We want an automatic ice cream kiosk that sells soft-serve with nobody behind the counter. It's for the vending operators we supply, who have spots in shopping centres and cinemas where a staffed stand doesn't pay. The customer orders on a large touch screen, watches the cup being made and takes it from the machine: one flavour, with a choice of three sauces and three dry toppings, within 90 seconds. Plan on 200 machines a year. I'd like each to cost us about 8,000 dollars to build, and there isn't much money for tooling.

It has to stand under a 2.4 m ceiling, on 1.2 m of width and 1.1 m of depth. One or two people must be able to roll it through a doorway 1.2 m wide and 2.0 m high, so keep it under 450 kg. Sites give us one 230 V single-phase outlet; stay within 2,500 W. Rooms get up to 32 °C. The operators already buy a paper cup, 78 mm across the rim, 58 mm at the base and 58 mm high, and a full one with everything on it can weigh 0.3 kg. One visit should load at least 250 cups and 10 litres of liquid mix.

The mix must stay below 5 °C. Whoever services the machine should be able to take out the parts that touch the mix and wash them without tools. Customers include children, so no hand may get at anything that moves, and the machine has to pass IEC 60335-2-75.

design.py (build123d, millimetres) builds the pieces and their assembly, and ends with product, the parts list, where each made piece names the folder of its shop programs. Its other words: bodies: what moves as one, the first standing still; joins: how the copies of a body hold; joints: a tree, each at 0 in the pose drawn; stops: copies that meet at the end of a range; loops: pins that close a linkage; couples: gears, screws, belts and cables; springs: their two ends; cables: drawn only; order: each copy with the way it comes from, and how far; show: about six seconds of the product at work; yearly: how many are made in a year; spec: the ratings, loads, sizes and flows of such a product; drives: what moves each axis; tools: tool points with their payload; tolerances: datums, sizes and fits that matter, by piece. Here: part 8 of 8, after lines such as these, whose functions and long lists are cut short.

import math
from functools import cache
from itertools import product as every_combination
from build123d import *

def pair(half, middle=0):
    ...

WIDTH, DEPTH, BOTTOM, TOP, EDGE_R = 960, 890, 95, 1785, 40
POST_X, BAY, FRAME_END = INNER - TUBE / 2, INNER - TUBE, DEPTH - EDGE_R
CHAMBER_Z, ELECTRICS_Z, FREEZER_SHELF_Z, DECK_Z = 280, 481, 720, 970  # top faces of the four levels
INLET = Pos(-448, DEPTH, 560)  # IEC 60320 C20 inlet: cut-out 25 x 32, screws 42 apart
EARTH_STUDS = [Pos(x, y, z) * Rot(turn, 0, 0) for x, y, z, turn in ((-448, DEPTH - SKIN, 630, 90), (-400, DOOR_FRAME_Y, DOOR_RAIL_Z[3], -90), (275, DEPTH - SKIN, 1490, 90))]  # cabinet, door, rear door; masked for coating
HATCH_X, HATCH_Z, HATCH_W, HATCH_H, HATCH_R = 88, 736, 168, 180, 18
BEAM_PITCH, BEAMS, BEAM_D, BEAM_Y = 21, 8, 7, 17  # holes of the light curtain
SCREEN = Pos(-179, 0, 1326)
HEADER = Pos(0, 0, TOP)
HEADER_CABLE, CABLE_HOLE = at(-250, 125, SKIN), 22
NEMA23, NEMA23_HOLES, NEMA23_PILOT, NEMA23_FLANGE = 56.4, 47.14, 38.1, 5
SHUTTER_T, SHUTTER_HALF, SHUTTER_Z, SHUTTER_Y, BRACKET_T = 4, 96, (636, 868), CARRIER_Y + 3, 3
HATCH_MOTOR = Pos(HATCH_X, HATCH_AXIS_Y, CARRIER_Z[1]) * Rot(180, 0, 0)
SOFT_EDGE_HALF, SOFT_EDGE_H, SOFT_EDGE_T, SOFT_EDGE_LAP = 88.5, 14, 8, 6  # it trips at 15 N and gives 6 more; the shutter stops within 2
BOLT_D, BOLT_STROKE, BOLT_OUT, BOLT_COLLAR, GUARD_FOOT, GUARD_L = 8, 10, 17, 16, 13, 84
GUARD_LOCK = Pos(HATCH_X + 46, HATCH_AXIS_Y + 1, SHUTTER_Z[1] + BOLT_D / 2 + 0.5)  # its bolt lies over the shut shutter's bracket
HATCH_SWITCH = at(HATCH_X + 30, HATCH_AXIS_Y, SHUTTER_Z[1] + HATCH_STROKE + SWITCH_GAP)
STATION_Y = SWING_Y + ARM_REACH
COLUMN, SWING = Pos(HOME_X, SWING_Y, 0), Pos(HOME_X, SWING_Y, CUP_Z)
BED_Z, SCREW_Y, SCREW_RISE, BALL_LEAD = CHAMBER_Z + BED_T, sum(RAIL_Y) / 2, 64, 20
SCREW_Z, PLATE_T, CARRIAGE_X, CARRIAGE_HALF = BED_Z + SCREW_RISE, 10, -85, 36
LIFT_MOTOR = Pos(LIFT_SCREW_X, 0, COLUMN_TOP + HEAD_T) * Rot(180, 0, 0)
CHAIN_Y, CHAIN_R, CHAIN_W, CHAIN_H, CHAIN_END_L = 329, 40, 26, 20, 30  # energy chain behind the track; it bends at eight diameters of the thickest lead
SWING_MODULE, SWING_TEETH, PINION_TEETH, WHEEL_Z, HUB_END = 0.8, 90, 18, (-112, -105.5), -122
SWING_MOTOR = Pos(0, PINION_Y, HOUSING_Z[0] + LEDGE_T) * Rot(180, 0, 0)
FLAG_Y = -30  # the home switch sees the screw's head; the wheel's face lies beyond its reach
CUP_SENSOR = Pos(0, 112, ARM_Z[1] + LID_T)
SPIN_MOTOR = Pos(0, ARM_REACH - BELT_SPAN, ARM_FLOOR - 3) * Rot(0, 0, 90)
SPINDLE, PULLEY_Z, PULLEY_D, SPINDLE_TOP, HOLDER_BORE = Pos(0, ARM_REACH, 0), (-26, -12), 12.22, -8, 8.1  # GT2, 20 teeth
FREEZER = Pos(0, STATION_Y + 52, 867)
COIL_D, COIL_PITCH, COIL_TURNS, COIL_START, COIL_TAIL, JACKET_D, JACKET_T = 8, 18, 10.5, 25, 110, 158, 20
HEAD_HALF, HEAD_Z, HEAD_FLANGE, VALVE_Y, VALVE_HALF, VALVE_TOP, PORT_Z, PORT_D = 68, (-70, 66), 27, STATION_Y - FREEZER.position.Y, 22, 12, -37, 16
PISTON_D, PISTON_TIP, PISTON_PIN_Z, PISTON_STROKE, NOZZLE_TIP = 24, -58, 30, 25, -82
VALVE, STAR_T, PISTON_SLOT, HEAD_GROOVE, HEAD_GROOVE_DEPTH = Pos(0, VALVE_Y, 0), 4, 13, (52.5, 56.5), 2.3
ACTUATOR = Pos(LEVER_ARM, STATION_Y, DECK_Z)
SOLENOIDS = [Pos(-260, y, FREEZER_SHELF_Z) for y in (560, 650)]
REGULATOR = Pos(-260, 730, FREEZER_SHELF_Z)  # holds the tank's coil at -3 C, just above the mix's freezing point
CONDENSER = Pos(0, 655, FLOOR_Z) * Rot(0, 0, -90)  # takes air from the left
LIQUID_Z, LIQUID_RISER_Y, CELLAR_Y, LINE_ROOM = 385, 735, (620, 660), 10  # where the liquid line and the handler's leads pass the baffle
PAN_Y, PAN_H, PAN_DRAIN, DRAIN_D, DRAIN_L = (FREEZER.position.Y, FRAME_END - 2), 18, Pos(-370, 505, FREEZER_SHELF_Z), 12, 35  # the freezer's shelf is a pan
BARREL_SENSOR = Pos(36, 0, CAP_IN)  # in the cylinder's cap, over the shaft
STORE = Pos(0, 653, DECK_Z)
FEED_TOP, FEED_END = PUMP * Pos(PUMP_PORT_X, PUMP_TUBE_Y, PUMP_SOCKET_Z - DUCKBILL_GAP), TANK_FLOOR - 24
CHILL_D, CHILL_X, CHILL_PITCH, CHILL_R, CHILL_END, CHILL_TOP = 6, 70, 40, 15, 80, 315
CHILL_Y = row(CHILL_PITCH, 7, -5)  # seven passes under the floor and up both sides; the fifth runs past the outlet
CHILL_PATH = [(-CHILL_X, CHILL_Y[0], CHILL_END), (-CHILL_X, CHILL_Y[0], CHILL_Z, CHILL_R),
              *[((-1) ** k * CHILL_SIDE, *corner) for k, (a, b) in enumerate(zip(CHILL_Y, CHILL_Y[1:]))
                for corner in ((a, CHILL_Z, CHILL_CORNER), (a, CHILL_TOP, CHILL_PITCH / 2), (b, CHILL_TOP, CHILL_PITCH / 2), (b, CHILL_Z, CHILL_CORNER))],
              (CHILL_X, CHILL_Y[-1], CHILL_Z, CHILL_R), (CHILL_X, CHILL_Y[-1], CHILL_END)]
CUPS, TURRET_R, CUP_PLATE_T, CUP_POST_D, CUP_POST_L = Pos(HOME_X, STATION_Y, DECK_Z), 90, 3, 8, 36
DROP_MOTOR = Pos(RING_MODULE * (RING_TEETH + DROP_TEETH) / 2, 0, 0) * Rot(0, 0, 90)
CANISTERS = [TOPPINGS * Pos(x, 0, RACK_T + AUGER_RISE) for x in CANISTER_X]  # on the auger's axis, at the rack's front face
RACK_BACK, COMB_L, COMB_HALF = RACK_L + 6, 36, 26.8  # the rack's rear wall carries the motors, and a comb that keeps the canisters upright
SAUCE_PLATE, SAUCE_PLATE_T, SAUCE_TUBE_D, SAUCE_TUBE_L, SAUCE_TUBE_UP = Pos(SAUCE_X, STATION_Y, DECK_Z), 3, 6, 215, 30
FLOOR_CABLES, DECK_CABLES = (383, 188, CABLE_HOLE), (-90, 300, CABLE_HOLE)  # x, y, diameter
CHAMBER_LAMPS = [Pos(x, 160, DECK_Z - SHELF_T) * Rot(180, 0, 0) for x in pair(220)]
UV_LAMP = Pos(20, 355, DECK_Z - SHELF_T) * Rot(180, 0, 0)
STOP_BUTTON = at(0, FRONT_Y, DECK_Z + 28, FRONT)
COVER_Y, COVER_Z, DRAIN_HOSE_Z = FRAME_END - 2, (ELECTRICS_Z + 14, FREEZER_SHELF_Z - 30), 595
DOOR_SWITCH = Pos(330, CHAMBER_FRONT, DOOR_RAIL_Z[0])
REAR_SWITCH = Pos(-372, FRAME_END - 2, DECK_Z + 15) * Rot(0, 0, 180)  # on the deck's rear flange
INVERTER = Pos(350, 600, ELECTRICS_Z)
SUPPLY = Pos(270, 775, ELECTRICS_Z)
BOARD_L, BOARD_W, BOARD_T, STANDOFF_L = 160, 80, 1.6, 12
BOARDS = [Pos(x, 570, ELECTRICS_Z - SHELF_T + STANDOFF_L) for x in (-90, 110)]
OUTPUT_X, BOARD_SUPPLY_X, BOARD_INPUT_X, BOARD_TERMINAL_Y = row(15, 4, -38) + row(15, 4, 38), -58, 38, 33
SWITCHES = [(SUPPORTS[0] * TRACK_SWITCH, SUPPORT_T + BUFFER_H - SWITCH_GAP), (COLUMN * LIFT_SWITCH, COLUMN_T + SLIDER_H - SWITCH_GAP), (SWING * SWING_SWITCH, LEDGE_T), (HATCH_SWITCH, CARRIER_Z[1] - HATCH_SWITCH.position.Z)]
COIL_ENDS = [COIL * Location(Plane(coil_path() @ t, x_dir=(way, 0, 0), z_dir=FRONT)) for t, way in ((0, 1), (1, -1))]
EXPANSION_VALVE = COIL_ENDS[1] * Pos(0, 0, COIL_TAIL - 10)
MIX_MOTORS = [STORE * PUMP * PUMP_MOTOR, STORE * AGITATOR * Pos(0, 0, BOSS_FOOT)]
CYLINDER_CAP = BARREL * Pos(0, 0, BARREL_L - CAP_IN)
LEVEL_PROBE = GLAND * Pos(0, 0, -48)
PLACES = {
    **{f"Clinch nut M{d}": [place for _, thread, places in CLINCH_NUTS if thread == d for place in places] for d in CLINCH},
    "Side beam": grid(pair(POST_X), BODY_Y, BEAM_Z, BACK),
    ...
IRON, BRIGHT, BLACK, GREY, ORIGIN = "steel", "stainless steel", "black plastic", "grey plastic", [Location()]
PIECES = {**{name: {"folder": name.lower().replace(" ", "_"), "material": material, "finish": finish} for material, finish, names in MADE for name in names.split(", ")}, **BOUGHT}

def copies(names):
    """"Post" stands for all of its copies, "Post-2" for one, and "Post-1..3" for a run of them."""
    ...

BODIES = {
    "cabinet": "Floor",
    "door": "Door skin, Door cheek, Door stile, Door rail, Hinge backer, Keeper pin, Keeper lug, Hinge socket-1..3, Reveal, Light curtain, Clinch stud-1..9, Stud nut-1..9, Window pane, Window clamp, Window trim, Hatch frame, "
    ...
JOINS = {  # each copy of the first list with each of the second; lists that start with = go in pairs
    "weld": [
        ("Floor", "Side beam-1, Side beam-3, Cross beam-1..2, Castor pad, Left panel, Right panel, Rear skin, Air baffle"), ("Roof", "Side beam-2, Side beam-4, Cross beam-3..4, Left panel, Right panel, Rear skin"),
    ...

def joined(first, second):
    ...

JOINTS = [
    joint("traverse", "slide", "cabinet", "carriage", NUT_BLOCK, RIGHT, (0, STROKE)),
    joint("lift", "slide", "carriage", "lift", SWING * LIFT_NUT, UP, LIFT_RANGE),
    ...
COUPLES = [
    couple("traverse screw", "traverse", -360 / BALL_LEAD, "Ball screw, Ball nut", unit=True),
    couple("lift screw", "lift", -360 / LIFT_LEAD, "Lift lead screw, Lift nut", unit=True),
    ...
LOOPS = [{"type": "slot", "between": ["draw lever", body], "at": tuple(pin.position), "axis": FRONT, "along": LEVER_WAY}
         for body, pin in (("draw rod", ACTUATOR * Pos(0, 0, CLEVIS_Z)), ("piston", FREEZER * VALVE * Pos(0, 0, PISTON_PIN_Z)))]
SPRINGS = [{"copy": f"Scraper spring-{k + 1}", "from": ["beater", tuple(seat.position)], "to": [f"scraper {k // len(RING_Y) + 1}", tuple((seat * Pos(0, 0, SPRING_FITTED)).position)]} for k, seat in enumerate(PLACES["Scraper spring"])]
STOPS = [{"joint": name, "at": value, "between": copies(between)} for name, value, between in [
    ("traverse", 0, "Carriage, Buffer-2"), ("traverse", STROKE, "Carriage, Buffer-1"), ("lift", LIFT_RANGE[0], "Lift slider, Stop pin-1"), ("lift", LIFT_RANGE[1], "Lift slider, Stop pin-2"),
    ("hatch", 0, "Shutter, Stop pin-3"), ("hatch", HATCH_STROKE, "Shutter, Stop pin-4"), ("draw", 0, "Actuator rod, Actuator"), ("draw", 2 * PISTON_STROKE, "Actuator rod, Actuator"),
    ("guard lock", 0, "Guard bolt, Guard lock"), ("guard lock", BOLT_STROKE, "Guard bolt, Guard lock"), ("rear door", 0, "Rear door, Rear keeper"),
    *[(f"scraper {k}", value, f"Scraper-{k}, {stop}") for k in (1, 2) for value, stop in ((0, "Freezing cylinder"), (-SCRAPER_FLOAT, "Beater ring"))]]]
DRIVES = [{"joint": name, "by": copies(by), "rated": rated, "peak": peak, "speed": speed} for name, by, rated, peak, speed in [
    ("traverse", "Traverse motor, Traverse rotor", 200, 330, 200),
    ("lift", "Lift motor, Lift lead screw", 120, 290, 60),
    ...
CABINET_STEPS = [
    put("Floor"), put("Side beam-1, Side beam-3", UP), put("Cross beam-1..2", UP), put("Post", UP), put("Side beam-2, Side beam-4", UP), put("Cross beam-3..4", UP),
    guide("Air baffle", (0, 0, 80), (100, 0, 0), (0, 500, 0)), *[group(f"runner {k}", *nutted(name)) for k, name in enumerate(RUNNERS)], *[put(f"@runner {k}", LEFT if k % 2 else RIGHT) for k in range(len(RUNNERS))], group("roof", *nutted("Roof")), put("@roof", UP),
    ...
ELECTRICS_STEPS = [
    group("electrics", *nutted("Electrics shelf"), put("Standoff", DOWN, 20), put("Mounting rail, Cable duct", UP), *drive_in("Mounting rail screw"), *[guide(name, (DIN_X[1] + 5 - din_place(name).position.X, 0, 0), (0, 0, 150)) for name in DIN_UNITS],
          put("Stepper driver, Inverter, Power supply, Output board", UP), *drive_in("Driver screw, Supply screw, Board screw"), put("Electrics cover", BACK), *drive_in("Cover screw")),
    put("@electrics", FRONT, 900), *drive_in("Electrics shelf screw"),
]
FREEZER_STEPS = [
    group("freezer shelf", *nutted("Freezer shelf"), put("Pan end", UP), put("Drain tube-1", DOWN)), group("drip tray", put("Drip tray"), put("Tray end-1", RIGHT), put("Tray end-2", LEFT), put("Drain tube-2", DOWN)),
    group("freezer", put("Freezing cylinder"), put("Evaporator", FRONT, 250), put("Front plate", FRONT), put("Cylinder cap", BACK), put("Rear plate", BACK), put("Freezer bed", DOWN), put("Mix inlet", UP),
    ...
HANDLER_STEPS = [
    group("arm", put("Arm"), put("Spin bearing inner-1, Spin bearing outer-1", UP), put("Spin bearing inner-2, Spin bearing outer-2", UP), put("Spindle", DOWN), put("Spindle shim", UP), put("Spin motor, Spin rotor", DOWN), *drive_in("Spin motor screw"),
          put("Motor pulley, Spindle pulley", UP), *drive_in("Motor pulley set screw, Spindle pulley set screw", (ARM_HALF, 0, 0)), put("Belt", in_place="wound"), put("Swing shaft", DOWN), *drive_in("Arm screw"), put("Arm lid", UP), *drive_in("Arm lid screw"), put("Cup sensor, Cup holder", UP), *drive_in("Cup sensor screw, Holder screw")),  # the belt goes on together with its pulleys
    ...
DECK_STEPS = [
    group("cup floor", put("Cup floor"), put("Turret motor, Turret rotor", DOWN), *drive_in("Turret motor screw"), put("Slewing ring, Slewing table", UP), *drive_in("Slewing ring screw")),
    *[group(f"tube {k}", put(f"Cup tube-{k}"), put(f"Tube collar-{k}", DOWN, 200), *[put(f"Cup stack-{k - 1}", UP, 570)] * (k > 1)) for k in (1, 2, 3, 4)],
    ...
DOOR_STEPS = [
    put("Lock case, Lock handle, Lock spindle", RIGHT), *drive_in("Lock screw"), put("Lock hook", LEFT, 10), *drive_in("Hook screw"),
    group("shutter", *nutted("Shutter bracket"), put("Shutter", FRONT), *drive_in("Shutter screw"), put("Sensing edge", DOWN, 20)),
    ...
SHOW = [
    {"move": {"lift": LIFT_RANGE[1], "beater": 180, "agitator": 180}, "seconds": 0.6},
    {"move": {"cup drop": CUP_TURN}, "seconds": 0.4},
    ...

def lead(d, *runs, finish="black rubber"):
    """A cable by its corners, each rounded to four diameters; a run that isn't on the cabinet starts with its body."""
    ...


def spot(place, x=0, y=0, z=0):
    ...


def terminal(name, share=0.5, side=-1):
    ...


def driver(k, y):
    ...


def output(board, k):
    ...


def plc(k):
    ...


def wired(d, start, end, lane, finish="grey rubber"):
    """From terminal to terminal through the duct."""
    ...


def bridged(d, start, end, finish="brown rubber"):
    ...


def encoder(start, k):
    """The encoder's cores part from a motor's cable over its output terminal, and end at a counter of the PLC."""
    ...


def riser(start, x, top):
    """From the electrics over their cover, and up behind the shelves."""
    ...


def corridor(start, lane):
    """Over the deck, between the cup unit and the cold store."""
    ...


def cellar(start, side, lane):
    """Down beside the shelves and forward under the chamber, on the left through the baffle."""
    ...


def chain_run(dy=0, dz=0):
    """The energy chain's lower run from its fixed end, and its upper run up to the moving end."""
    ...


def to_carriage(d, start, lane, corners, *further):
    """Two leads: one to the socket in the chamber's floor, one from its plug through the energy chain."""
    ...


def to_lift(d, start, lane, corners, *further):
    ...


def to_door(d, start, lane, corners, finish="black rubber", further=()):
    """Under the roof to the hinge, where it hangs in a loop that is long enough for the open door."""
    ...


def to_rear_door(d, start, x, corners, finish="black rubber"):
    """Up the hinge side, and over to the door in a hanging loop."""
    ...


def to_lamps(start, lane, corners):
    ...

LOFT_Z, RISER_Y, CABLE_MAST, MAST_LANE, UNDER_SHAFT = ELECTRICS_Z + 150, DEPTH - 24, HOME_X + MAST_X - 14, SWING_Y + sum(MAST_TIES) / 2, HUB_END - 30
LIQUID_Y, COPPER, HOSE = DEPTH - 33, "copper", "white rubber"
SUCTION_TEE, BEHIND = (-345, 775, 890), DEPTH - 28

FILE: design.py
# Rails
#   230 V, 11 A: inlet, terminal row, breaker; from there the two contactors and the two supplies. Cabinet, door and rear door are each earthed at their own stud.
#   230 V three-phase, 4.2 A: contactor, inverter, beater motor. 230 V, 3 A: cooling contactor, condensing unit with its cut-out.
#   24 V, 14.6 A: power supply, fused terminals; PLC, modem, screen, sensors, safety relay and the cooling relays, which keep the mix cold.
#   24 V, safe output 1, cut by the stop button and by either door's switch: output board 2, the inverter's contactor.
#   24 V, safe output 2, cut by these, and unless the guard lock reports the hatch shut and locked: drivers 1 to 3, output board 1, reversing relays.
#   24 V, safe output 3, cut like the first, and by light curtain or sensing edge while the shutter closes, which then opens again: driver 4.
#   12 V, 5 A: lighting supply; header and chamber lamps.
# Loads
#   Drivers 1 to 4 (4.2 A): traverse 2.8 A, lift 2 A, swing 2 A, hatch 1.3 A, each on its own four-core cable. No axis has a brake.
#   Board 1 (2 A a channel): spin, cup drop, three augers, UV lamp, mix pump. Board 2: agitator, three sauce pumps, the guard lock's solenoid; its last three channels are spare.
#   Reversing relays (10 A): draw actuator and turret, which they short to brake; it indexes only when a stack is used up. Cooling relays: two refrigerant valves, fans.
#   PLC inputs: four home switches, cup sensor, the encoders of spin, cup drop and turret, level probe, barrel sensor, the safety relay's state; it talks to inverter, modem and screen.
#   The barrel sensor stops the mix pump at 1.5 bar, holds the cylinder under 4 C between sales, and locks sales out if it has been warm.
CABLES = [
    lead(7, [spot(INLET, 12.2, -24), (-408, RISER_Y, 560), (-408, 825, 590), (*terminal("Terminal row", 0.5, 1)[:2], 590), terminal("Terminal row", 0.5, 1)]),
    lead(3, [*(spot(EARTH_STUDS[0], x, 0, z) for x, z in ((16, 3.5), (24, 3.5), (24, 26), (40, 40), (40, 63))), (*terminal("Terminal row", 0.15, 1)[:2], 630), terminal("Terminal row", 0.15, 1)], finish="green rubber"),
    bridged(4, terminal("Terminal row", 0.8, 1), terminal("Breaker", 0.8, 1)),
    bridged(4, terminal("Breaker", 0.2), terminal("Contactor", 0.3)),
    bridged(4, terminal("Breaker", 0.4), terminal("Cooling contactor", 0.3)),
    wired(4, terminal("Breaker", 0.6), terminal("Lighting supply", 0.2), 0, "brown rubber"),
    wired(5, terminal("Breaker", 0.8), spot(SUPPLY, -99, -40, 16), 1, "brown rubber"),
    wired(5, terminal("Contactor", 0.7), spot(INVERTER, 0, 30, 134), 2, "brown rubber"),
    lead(7, riser(spot(INVERTER, 0, 50, 134), 345, 915) + [(290, 820, 915), (220, 820, 915)]),
    lead(6, [terminal("Cooling contactor", 0.5, 1), (*terminal("Cooling contactor", 0.5, 1)[:2], LOFT_Z + 30), (POST_X, 720, LOFT_Z + 30), (POST_X, 720, 380), (200, 690, 380), spot(CONDENSER, 0, 200, 166), spot(CONDENSER, 0, 148, 166)]),
    wired(5, spot(SUPPLY, -99, -20, 16), terminal("Terminal row", 0.1), 3, "red rubber"),
    wired(4, terminal("Terminal row", 0.3), terminal("Safety relay", 0.2), 4, "red rubber"),
    wired(3, terminal("Terminal row", 0.5), terminal("PLC", 0.05), 5, "red rubber"),
    wired(4, terminal("Safety relay", 0.35), spot(BOARDS[1], BOARD_SUPPLY_X, -BOARD_TERMINAL_Y, BOARD_T), 6, "red rubber"),
    bridged(3, terminal("Terminal row", 0.7), terminal("Cooling relays", 0.2), "red rubber"),
    wired(4, terminal("Safety relay", 0.5), spot(BOARDS[0], BOARD_SUPPLY_X, -BOARD_TERMINAL_Y, BOARD_T), 7, "red rubber"),
    wired(4, terminal("Safety relay", 0.8), driver(0, 30), 8, "red rubber"),
    *[bridged(4, driver(k, 30 - 8 * (k % 2)), driver(k + 1, 30 - 8 * (k % 2)), "red rubber") for k in range(2)],
    bridged(4, terminal("Safety relay", 0.65), driver(3, 30), "red rubber"),
    bridged(3, terminal("Safety relay", 0.2, 1), terminal("Contactor", 0.5, 1), "red rubber"),
    bridged(3, terminal("Safety relay", 0.8, 1), terminal("Reversing relays", 0.2, 1), "red rubber"),
    *[wired(3, terminal("PLC", 0.15 + 0.07 * k), driver(k, 8), 9 + k) for k in range(4)],
    *[wired(5, terminal("PLC", 0.5 + 0.1 * k), spot(board, BOARD_INPUT_X, -BOARD_TERMINAL_Y, BOARD_T), 13 + k) for k, board in enumerate(BOARDS)],
    encoder(output(0, 1), 7),
    encoder(terminal("Reversing relays", 0.45), 8),
    encoder(output(0, 0), 9),
    bridged(3, terminal("Safety relay", 0.93), plc(11), "grey rubber"),
    wired(3, terminal("PLC", 0.7), spot(INVERTER, 0, 10, 134), 15),
    *[bridged(3, terminal("PLC", share), terminal(name, 0.7), "grey rubber") for share, name in ((0.78, "Cooling contactor"), (0.84, "Reversing relays"), (0.89, "Cooling relays"), (0.94, "Modem"))],
    # handler
    lead(5, cellar(driver(0, -25), 1, 0) + [(*FLOOR_CABLES[:2], 180), (*FLOOR_CABLES[:2], SCREW_Z), (FLOOR_CABLES[0], SCREW_Y + NEMA23 / 2, SCREW_Z)]),
    lead(3, cellar(plc(0), 1, 1) + [(378, 192, 184), (378, 192, 308), (338, 185, 308), spot(SWITCHES[0][0], z=65), spot(SWITCHES[0][0], z=45)]),
    lead(CHAIN_H, chain_run()[0], ["carriage", *chain_run()[1]], finish=BLACK),
    *to_carriage(5, driver(1, -25), 1, [spot(COLUMN * LIFT_MOTOR, z=-42.5)[2], spot(COLUMN * LIFT_MOTOR, -62, 0, -42.5), spot(COLUMN * LIFT_MOTOR, -15.2, 0, -42.5)]),
    *to_carriage(3, plc(1), 0, [460, (-410, 285, 460), spot(SWITCHES[1][0], z=68), spot(SWITCHES[1][0], z=45)]),
    *to_lift(4, driver(2, -25), 2, [spot(SWING * SWING_MOTOR, -15.2, 0, -42.5)]),
    *to_lift(3, plc(2), 3, [spot(SWING, -28, 25, -43.5), spot(SWING, -28, -34, -43.5), spot(SWING, -28, -34, -64), spot(SWING, -4, FLAG_Y, -64)]),
    *to_lift(3.2, output(0, 0), 4, [spot(SWING, -1.4, 0, UNDER_SHAFT), spot(SWING, -1.4, 0, HUB_END - 10)],
            ["arm", spot(SWING, -1.4, 0, -40), spot(SWING, -1.4, 0, -16), spot(SWING, 0, 70, -16), spot(SWING, 0, 70, -110), spot(SWING * SPIN_MOTOR, z=-79), spot(SWING * SPIN_MOTOR, z=-62)]),
    *to_lift(2, plc(3), 5, [spot(SWING, 2, 0, UNDER_SHAFT), spot(SWING, 2, 0, HUB_END - 10)],
            ["arm", spot(SWING, 2, 0, -40), spot(SWING, 2, 0, -15), spot(SWING, 9, 70, -15), spot(SWING, 9, 100, -15), spot(SWING * CUP_SENSOR, z=-6.5), spot(SWING * CUP_SENSOR)]),
    # deck
    lead(4, corridor(terminal("Reversing relays", 0.7, 1), 0)[:-1] + [(-90, STATION_Y, DECK_Z + 30), spot(ACTUATOR, -17, 0, 30)]),
    lead(4, corridor(terminal("Reversing relays", 0.45), 1) + [spot(CUPS, 180, -170, 22.5), spot(CUPS, 15.7, -170, 22.5)]),
    lead(4, corridor(terminal("Safety relay", 0.4, 1), 2) + [spot(STOP_BUTTON, z=-110), spot(STOP_BUTTON, z=-45)]),
    to_lamps(output(0, 1), 3, [spot(CUPS * DROP_MOTOR, 0, -52, -58), spot(CUPS * DROP_MOTOR, 0, -11, -58)]),
    to_lamps(output(0, 6), 4, [spot(UV_LAMP, -60, 45, 14), spot(UV_LAMP, -60, 14, 14)]),
    to_lamps(terminal("Lighting supply", 0.3, 1), 5, [spot(CHAMBER_LAMPS[0], 175, 0, 14), spot(CHAMBER_LAMPS[0], 136, 0, 9)]),
    lead(3, [spot(CHAMBER_LAMPS[0], 136, 5, 8), spot(CHAMBER_LAMPS[1], -136, 5, 8)]),
    lead(4, riser(output(0, 7), -160, 1350) + [(-160, 500, 1350), spot(MIX_MOTORS[0], z=-110), spot(MIX_MOTORS[0], z=-70)]),
    lead(4, riser(output(1, 0), -215, 1040) + [spot(MIX_MOTORS[1], -215, 0, -55), spot(MIX_MOTORS[1], -16.5, 0, -55)]),
    lead(3, riser(plc(4), -225, 1008) + [(-225, 755, 1008), (50, 755, 1015), spot(LEVEL_PROBE, z=-40), spot(LEVEL_PROBE)]),
    *[lead(3, riser(output(0, 3 + k), 360 + 5 * k, 1015) + [spot(axis, 0, RACK_BACK + 150, 28), spot(axis, 0, RACK_BACK + 100), spot(axis, 0, RACK_BACK + 55)]) for k, axis in enumerate(CANISTERS)],
    *[lead(3, riser(output(1, 1 + k), 378 + 5 * k, 1015) + [(412 + 5 * k, 800, 1015), (412 + 5 * k, 295 - 5 * k, 990), spot(pump, 0, -20 - 5 * k, -45), spot(pump, 0, -20 - 5 * k, -14)]) for k, pump in enumerate(PLACES["Sauce pump"])],
    *[lead(4, riser(terminal("Cooling relays", 0.2 + 0.3 * k, 1), -265 + 10 * k, 850 - 10 * k) + [spot(valve, z=130 - 10 * k), spot(valve, z=75)]) for k, valve in enumerate(SOLENOIDS)],
    lead(3, riser(plc(10), -90, 940) + [(-90, 760, 940), spot(CYLINDER_CAP * BARREL_SENSOR, 28, -50, 19), spot(CYLINDER_CAP * BARREL_SENSOR, 28, 0, 19), spot(CYLINDER_CAP * BARREL_SENSOR, 16, 0, 19)]),
    lead(4, cellar(terminal("Safety relay", 0.6, 1), 1, 2) + [spot(DOOR_SWITCH, 0, 60, -71), spot(DOOR_SWITCH, 0, 60), spot(DOOR_SWITCH)]),
    lead(4, riser(terminal("Safety relay", 0.5, 1), -250, 1030) + [spot(REAR_SWITCH, -122, 50, 45), spot(REAR_SWITCH, 0, 50), spot(REAR_SWITCH)]),
    # doors and header
    to_door(6, plc(5), 0, [spot(SCREEN, -100, 20), spot(SCREEN, -42, 20)]),
    to_door(5, driver(3, -25), 1, [spot(HATCH_MOTOR, -70, 0, -28.5), spot(HATCH_MOTOR, -15.2, 0, -28.5)]),
    to_door(3, plc(6), 2, [spot(HATCH_SWITCH, z=90), spot(HATCH_SWITCH, z=45)]),
    *[to_door(3, terminal("Safety relay", 0.05 + 0.07 * k, 1), 3 + k, [(-120, BEAM_Y, 862 - 12 * k), (x, BEAM_Y, 862 - 12 * k), (x, BEAM_Y, HATCH_Z + HATCH_H / 2 - 6)]) for k, x in enumerate(pair(HATCH_W / 2 + 8.5, HATCH_X))],
    to_door(3, terminal("Terminal row", 0.25, 1), 5, [spot(EARTH_STUDS[1], 40, 0, 3.5), spot(EARTH_STUDS[1], 16, 0, 3.5)], "green rubber"),
    to_door(4, terminal("Terminal row", 0.9), 6, [spot(SCREEN, -100, 20, -30), spot(SCREEN, -42, 20, -30)], "red rubber"),
    to_door(4, terminal("Safety relay", 0.3, 1), 7, [spot(GUARD_LOCK, GUARD_L + 40, 0, 290), spot(GUARD_LOCK, GUARD_L + 40), spot(GUARD_LOCK, GUARD_L)]),
    to_door(3, output(1, 4), 8, [spot(GUARD_LOCK, GUARD_L + 48, 6, 298), spot(GUARD_LOCK, GUARD_L + 48, 6, -8), spot(GUARD_LOCK, GUARD_L, 6, -8)]),
    to_door(3, terminal("Safety relay", 0.92, 1), 9, [(HATCH_X - 150, 50, 1130), (HATCH_X - 150, 50, 1000), (HATCH_X - 150, 50, 760)], further=[
        ["shutter", (HATCH_X - 80, 50, 800), (HATCH_X - 80, 50, SHUTTER_Z[1] - 8), (HATCH_X - 50, 39, SHUTTER_Z[1] - 8), (HATCH_X - 50, 39, 800), (HATCH_X - 86, 39, 740), (HATCH_X - 86, 39, SHUTTER_Z[0] + SOFT_EDGE_H + SOFT_EDGE_LAP)]]),
    lead(5, ["door", spot(SCREEN, 42, 24), spot(SCREEN, 85, 24), spot(SCREEN, 85)]),
    to_rear_door(3, terminal("Cooling relays", 0.8, 1), 395, [(260, DEPTH - 14, 1560)]),
    to_rear_door(3, terminal("Terminal row", 0.35, 1), 400, [spot(EARTH_STUDS[2], 45, 0, 3.5), spot(EARTH_STUDS[2], 16, 0, 3.5)], "green rubber"),
    lead(3, ["rear door", (140, DEPTH - 14, 1560), (-140, DEPTH - 14, 1560)]),
    lead(4, riser(terminal("Lighting supply", 0.7, 1), -110, TOP - 95) + [(-110, 780, TOP - 95), (-240, 720, TOP - 25), spot(HEADER * HEADER_CABLE, z=-26.5), spot(HEADER * HEADER_CABLE, z=120), spot(PLACES["Header lamp"][0], 200, 0, 8), spot(PLACES["Header lamp"][0], 136, 0, 8)]),
    lead(4, [spot(lamp, x, 0, 8) for lamp, xs in zip(PLACES["Header lamp"], ((-136, -200), (-200, -136))) for x in xs]),
    # drain and sauce hoses
    lead(DRAIN_D + 4, [spot(PAN_DRAIN, z=-DRAIN_L), spot(PAN_DRAIN, z=DRAIN_HOSE_Z + 56 - FREEZER_SHELF_Z), (PAN_DRAIN.position.X, 450, DRAIN_HOSE_Z - 34), (PAN_DRAIN.position.X, 450, CHAMBER_Z + 15)], finish=HOSE),
    *[lead(6, [spot(bottle, z=5), spot(bottle, z=265), spot(pump, -10, 13, 203), spot(pump, -10, 13, 30)], finish=HOSE) for bottle, pump in zip(PLACES["Sauce bottle"], PLACES["Sauce pump"])],

    *[lead(6, [spot(pump, 10, 13, 30), spot(pump, 10, 13, 70 + 12 * k), spot(tube, z=SAUCE_TUBE_L + 102 + 12 * k), spot(tube, z=SAUCE_TUBE_L)], finish=HOSE) for k, (pump, tube) in enumerate(zip(PLACES["Sauce pump"], PLACES["Sauce tube"]))],
    lead(6.4, [spot(CONDENSER, -177, 225, 80), spot(CONDENSER, -177, 270, 80), (270, BEHIND, 260), (270, BEHIND, LIQUID_Z), (-330, BEHIND, LIQUID_Z), (-POST_X, LIQUID_RISER_Y, LIQUID_Z), (-POST_X, LIQUID_RISER_Y, 780), (-375, LIQUID_RISER_Y, 780),
               spot(SOLENOIDS[0], -115, 0, 16), spot(SOLENOIDS[0], -45, 0, 16)], finish=COPPER),
    lead(6.4, [spot(SOLENOIDS[1], -112, 0, 38), spot(SOLENOIDS[1], -85, 0, 16), spot(SOLENOIDS[1], -45, 0, 16)], finish=COPPER),
    lead(6.4, [spot(SOLENOIDS[1], 45, 0, 16), spot(SOLENOIDS[1], 80, 0, 16), spot(SOLENOIDS[1], 80, 0, 58), spot(EXPANSION_VALVE, z=110), spot(EXPANSION_VALVE, z=58)], finish=COPPER),
    lead(2.5, [spot(SOLENOIDS[0], 45, 0, 16), spot(SOLENOIDS[0], 140, 0, 16), (-120, 560, 900), (-120, LIQUID_Y, 900), (-CHILL_X, LIQUID_Y, 1003), spot(STORE, -CHILL_X, CHILL_Y[0], 33), spot(STORE, *CHILL_PATH[0])], finish=COPPER),
    lead(6, [spot(STORE, *CHILL_PATH[-1]), spot(STORE, CHILL_X, CHILL_Y[-1], 36), (CHILL_X, LIQUID_Y + 4, 1006), (CHILL_X, LIQUID_Y + 4, 950), (-160, LIQUID_Y, 950), spot(REGULATOR, 100, 0, 100), spot(REGULATOR, 100, 0, 16), spot(REGULATOR, 45, 0, 16)], finish=COPPER),
    lead(6, [spot(REGULATOR, -45, 0, 16), spot(REGULATOR, -85, 0, 16), spot(REGULATOR, -85, 0, 90), SUCTION_TEE], finish=COPPER),
    lead(21.5, [spot(COIL_ENDS[0], z=COIL_TAIL), spot(COIL_ENDS[0], z=200), (-200, *SUCTION_TEE[1:]), (-POST_X, *SUCTION_TEE[1:]), (-POST_X, SUCTION_TEE[1], 430), (-310, SUCTION_TEE[1] + 20, 430), (-250, BEHIND, 430), (-160, BEHIND, 430),
                (330, 640, 430), spot(CONDENSER, 177, 330, 140), spot(CONDENSER, 177, 225, 140)]),
]

product = {
    "name": "Automatic soft-serve kiosk",
    "yearly": 200,
    "pieces": PIECES,
    "bodies": {body: copies(names) for body, names in BODIES.items()},
    "joins": [[a, b, kind] for kind, lists in JOINS.items() for first, second in lists for a, b in joined(first, second)],
    "joints": JOINTS,
    "stops": STOPS,
    "springs": SPRINGS,
    "loops": LOOPS,
    "couples": COUPLES,
    "drives": DRIVES,
    "tools": [{"on": "Cup holder-1", "at": tuple((SWING * SPINDLE).position), "payload_kg": 0.3}],
    "cables": CABLES,
    "order": CABINET_STEPS + ELECTRICS_STEPS + FREEZER_STEPS + HANDLER_STEPS + DECK_STEPS + DOOR_STEPS,
    "show": SHOW,
    "tolerances": {"together": [["Track bed", "Screw support"], ["Track bed", "Motor mount"]]},  # lined up and screwed down, then drilled and reamed for the dowels through the bed
    "spec": {"size": [None, None, 2170], "grams": 400000, "volts": 230, "watts": 2500,
             "flows": [{"of": "ice cream mix", "bar": 2, "in": spot(STORE * FEED_TOP, z=-20), "out": spot(FREEZER * VALVE, z=HEAD_Z[0]), "open": {"draw": 2 * PISTON_STROKE}, "shut": {"draw": 0}, "bore": 5}],
             "loads": [{"joint": "beater", "newton_metres": 42}, {"in": "Freezing cylinder-1", "bar": 2}]},
}
